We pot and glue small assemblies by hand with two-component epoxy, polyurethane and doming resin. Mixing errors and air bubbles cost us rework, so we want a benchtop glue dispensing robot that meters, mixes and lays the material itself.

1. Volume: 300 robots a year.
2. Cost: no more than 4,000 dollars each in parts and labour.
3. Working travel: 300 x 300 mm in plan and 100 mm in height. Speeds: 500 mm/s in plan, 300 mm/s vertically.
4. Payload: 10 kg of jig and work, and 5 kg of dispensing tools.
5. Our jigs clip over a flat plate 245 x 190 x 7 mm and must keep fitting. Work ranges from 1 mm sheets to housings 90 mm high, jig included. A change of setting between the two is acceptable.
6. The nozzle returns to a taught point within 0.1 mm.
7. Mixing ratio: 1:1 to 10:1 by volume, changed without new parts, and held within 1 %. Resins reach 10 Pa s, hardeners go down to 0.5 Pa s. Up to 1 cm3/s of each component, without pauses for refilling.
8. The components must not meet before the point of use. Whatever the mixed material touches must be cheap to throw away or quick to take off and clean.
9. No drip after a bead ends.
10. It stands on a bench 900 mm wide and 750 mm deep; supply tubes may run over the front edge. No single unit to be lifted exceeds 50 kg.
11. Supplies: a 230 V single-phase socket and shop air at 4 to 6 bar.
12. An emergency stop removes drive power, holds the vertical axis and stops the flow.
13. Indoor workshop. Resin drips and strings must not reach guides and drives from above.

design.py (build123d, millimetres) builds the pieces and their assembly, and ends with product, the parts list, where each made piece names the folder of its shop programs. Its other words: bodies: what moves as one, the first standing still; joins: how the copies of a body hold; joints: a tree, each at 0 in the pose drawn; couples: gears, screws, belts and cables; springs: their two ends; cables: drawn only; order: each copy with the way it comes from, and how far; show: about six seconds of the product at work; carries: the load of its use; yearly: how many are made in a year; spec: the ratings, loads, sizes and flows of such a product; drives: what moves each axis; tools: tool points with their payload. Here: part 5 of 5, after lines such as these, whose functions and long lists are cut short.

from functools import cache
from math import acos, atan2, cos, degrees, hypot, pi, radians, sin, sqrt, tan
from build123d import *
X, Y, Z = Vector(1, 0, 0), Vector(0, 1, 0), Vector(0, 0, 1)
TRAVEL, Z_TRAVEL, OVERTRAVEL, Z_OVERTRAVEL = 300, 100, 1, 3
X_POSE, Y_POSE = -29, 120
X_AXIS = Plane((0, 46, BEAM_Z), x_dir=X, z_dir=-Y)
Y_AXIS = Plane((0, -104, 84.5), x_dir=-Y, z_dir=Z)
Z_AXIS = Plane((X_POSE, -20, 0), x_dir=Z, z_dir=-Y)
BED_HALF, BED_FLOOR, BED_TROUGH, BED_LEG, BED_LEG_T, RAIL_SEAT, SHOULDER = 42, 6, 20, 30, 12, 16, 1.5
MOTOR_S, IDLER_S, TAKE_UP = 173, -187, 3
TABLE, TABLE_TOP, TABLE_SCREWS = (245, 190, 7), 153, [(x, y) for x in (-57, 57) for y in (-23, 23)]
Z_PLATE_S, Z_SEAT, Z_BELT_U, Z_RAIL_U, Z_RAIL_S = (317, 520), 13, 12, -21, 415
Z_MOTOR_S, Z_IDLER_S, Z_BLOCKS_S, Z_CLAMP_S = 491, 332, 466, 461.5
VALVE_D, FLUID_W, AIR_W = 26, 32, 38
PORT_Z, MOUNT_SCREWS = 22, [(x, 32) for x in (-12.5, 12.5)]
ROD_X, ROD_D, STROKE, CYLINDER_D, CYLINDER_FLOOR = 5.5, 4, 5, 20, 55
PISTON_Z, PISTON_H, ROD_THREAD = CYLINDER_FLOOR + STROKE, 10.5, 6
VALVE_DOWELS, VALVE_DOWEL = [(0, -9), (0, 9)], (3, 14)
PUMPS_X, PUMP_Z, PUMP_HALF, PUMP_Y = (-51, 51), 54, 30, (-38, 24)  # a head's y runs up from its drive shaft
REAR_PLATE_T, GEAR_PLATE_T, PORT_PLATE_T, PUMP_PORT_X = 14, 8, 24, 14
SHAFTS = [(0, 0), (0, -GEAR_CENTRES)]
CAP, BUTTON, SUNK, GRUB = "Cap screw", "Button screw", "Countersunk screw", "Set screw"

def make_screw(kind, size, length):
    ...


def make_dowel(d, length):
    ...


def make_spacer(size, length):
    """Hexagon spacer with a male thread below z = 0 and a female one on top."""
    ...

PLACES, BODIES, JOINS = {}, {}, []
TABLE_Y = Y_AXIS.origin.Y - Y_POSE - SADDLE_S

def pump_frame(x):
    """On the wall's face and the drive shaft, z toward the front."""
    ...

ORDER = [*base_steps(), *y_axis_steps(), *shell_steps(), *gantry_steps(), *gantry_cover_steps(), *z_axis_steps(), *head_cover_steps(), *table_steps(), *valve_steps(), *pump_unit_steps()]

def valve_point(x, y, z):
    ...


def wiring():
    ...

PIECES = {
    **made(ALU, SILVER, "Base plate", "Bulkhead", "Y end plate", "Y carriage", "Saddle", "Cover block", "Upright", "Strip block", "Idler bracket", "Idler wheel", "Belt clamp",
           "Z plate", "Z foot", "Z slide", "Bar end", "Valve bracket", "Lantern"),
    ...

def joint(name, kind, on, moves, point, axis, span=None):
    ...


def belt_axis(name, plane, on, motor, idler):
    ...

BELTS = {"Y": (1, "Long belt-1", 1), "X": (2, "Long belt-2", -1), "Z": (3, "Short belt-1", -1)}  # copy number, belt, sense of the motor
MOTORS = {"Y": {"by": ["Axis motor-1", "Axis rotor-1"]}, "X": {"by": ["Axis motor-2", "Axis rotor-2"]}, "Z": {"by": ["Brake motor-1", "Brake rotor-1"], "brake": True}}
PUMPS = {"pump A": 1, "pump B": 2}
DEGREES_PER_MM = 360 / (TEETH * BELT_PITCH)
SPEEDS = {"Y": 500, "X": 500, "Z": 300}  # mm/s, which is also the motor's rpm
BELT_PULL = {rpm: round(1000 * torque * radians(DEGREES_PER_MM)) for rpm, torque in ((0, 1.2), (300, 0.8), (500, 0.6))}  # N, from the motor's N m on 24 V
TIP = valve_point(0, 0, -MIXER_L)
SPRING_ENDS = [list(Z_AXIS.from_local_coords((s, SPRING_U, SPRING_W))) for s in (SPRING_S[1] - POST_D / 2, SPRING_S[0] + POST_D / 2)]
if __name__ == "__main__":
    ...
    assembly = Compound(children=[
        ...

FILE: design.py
        *[place * make_screw(SUNK, 4, 20) for place in PLACES["Countersunk screw M4x20"]],  # Countersunk screw M4x20
        *[place * make_screw(SUNK, 5, 16) for place in PLACES["Countersunk screw M5x16"]],  # Countersunk screw M5x16
        *[place * make_dowel(*VALVE_DOWEL) for place in PLACES["Dowel 3x14"]],  # Dowel 3x14
        *[place * make_dowel(4, 14) for place in PLACES["Dowel 4x14"]],  # Dowel 4x14
        *[place * make_dowel(4, 20) for place in PLACES["Dowel 4x20"]],  # Dowel 4x20
        *[place * make_dowel(5, 20) for place in PLACES["Dowel 5x20"]],  # Dowel 5x20
        *[place * make_dowel(6, 20) for place in PLACES["Dowel 6x20"]],  # Dowel 6x20
        *[place * make_screw(GRUB, 4, 4) for place in PLACES["Set screw M4x4"]],  # Set screw M4x4
        *[place * make_screw(GRUB, 4, 6) for place in PLACES["Set screw M4x6"]],  # Set screw M4x6
        *[place * make_spacer(3, 8) for place in PLACES["Spacer M3x8"]],  # Spacer M3x8
        *[place * make_spacer(3, 12) for place in PLACES["Spacer M3x12"]],  # Spacer M3x12
        *[place * make_spacer(4, 10) for place in PLACES["Spacer M4x10"]],  # Spacer M4x10
    ])

product = {
    "name": "Benchtop two-component glue dispensing robot",
    "yearly": 300,
    "pieces": PIECES,
    "bodies": BODIES,
    "joins": JOINS,
    "joints": [
        joint("Y", "slide", "frame", "table", Y_AXIS.from_local_coords((Y_POSE, 0, RAIL_SEAT)), Y, (Y_POSE - TRAVEL / 2, Y_POSE + TRAVEL / 2)),
        joint("X", "slide", "frame", "carriage", X_AXIS.from_local_coords((X_POSE, 0, RAIL_SEAT)), X, (-TRAVEL / 2 - X_POSE, TRAVEL / 2 - X_POSE)),
        joint("Z", "slide", "carriage", "slide", Z_AXIS.from_local_coords((Z_BLOCKS_S, Z_RAIL_U, Z_SEAT)), Z, (-Z_TRAVEL, 0)),
        joint("valve", "slide", "slide", "piston", valve_point(0, 0, PISTON_Z), -Z, (0, STROKE)),
        *belt_axis("Y", Y_AXIS, "frame", (MOTOR_S, 0), (IDLER_S, 0)),
        *belt_axis("X", X_AXIS, "frame", (MOTOR_S, 0), (IDLER_S, 0)),
        *belt_axis("Z", Z_AXIS, "carriage", (Z_MOTOR_S, Z_BELT_U), (Z_IDLER_S, Z_BELT_U)),
        *[joint(name + tail, "hinge", "frame", f"{name} {body}", (pump_frame(x) * Pos(*shaft, REAR_PLATE_T)).position, -Y)
          for name, x in zip(PUMPS, PUMPS_X) for tail, body, shaft in (("", "drive", SHAFTS[0]), (" idler", "driven", SHAFTS[1]))]],
    "couples": [
        *[{"follows": f"{axis} motor", "drive": axis, "ratio": sense * DEGREES_PER_MM, "between": [f"Pulley-{k}", f"Belt clamp-{k}"], "belt": belt} for axis, (k, belt, sense) in BELTS.items()],
        *[{"follows": f"{axis} idler", "drive": f"{axis} motor", "between": [f"Idler wheel-{k}", f"Pulley-{k}"], "belt": belt} for axis, (k, belt, _) in BELTS.items()],
        *[{"follows": f"{name} idler", "drive": name, "ratio": -1, "between": [f"Driven gear-{k}", f"Drive gear-{k}"]} for name, k in PUMPS.items()]],
    "drives": [
        *[{"joint": axis, **motor, "rated": BELT_PULL[SPEEDS[axis]], "peak": BELT_PULL[0], "speed": SPEEDS[axis]} for axis, motor in MOTORS.items()],
        *[{"joint": name, "by": [f"Pump motor-{k}", f"Pump rotor-{k}"], "rated": 1.4, "peak": 2, "speed": 900} for name, k in PUMPS.items()],
        {"joint": "valve", "by": ["Air body-1", "Piston-1"], "rated": 115, "peak": 170, "speed": 60}],  # at 4 and 6 bar
    "springs": [{"copy": "Z spring-1", "from": ["carriage", SPRING_ENDS[0]], "to": ["slide", SPRING_ENDS[1]]}],
    "tools": [{"on": "Static mixer-1", "at": list(TIP), "payload_kg": 5}, {"on": "Table-1", "at": [0, TABLE_Y, TABLE_TOP], "payload_kg": 10}],
    "carries": [{"on": ["Table-1"], "newtons": 100}, {"on": ["Tool bar-1"], "newtons": 50}],
    # Rails
    #   230 V, 4 A: mains inlet (switch, fuse, filter) to the power supply; its earth wire has a screw of its own on the base plate, and rear panel, deck and shell each have a bond.
    #   24 V, 14.6 A: power supply to the contactor, and to the motion board (fuse 2 A).
    #   24 V switched, 11 A at most: contactor to the terminal strip, thence through 5 A each to the X, Y and Z drivers and to the power link for both pump drivers.
    #   5 V, 0.5 A and 3.3 V, 0.2 A: made on the motion board, for the drivers' inputs, USB and the controller.
    # Loads
    #   X, Y and Z motors, 2.8 A: each from its own driver in the base; X and Z climb the right upright, Z goes on through the drag chain.
    #   Pump motors, 3 A: each from its own driver in the pump box; step and direction come by the signal link.
    #   Z brake, 0.3 A: board output "brake", by a lead of its own through the drag chain. It closes without power, and the board closes it as soon as its 24 V sag.
    #   Home sensors: board inputs X home, Y home and Z home, three cores each. There are no encoders.
    #   Pressure sensors, 5 V: one on each pump's outlet, to two analogue inputs by the signal link; the board stops both pumps at 25 bar, before a relief valve opens.
    #   Stop button: one contact feeds the contactor's coil, the brake and the solenoid, so it cuts all five drives, locks Z and shuts the valve; the other tells the board.
    #   Start button, touch screen, USB socket, fan and solenoid: each has its own plug on the board.
    #   Contactor, brake, solenoid and stop leads: plugs of a type that no other lead uses, each coded to fit only its own socket; the board is modelled without its sockets.
    #   Motor and driver signal leads: marked at both ends.
    # Air: regulator, shut-off, solenoid valve, two 4 mm lines through the drag chain to the valve's cylinder.
    # A pump draws from the side where its teeth part, so both turn anticlockwise, seen from the front.
    # Resin and hardener: supply tube, pump, check valve, feed hose, valve. With resin of 10 Pa s at 1 cm3/s, the hose takes 8 bar and the valve 2; each pump's own relief valve opens at 30.
    # The return hose is shut while the robot dispenses: its bleed screw lets the air out at filling, and its valve is opened by hand to circulate.
    "cables": wiring(),
    "order": ORDER,
    "show": [
        {"move": {"Y": 160, "X": -40}, "seconds": 1},
        {"move": {"Z": -35}, "seconds": 0.5},
        {"move": {"valve": STROKE}, "seconds": 0.2},
        {"move": {"X": 110, "pump A": 360, "pump B": 180}, "seconds": 0.8, "steady": True},
        {"move": {"Y": 50, "pump A": 620, "pump B": 310}, "seconds": 0.6, "steady": True},
        {"move": {"X": -40, "pump A": 980, "pump B": 490}, "seconds": 0.8, "steady": True},
        {"move": {"Y": 160, "pump A": 1240, "pump B": 620}, "seconds": 0.6, "steady": True},
        {"move": {"valve": 0}, "seconds": 0.2},
        {"move": {"Z": 0}, "seconds": 0.5},
        {"move": {"X": 0, "Y": 0}, "seconds": 1}],
    "spec": {"grams": 50000,
             "volts": 230, "watts": 350,
             "loads": [{"in": "Fluid body-1", "bar": 35}, *[{"in": f"Pump gear plate-{k}", "bar": 35} for k in PUMPS.values()], {"in": "Air body-1", "bar": 6}],
             "flows": [{"of": "epoxy resin", "bar": 35, "in": list(valve_point(side * (FLUID_W / 2 + 2), 0, PORT_Z)), "out": list(TIP + Z), "open": {"valve": STROKE}, "shut": {"valve": 0}, "bore": 1}
                       for side in (-1, 1)]},
}
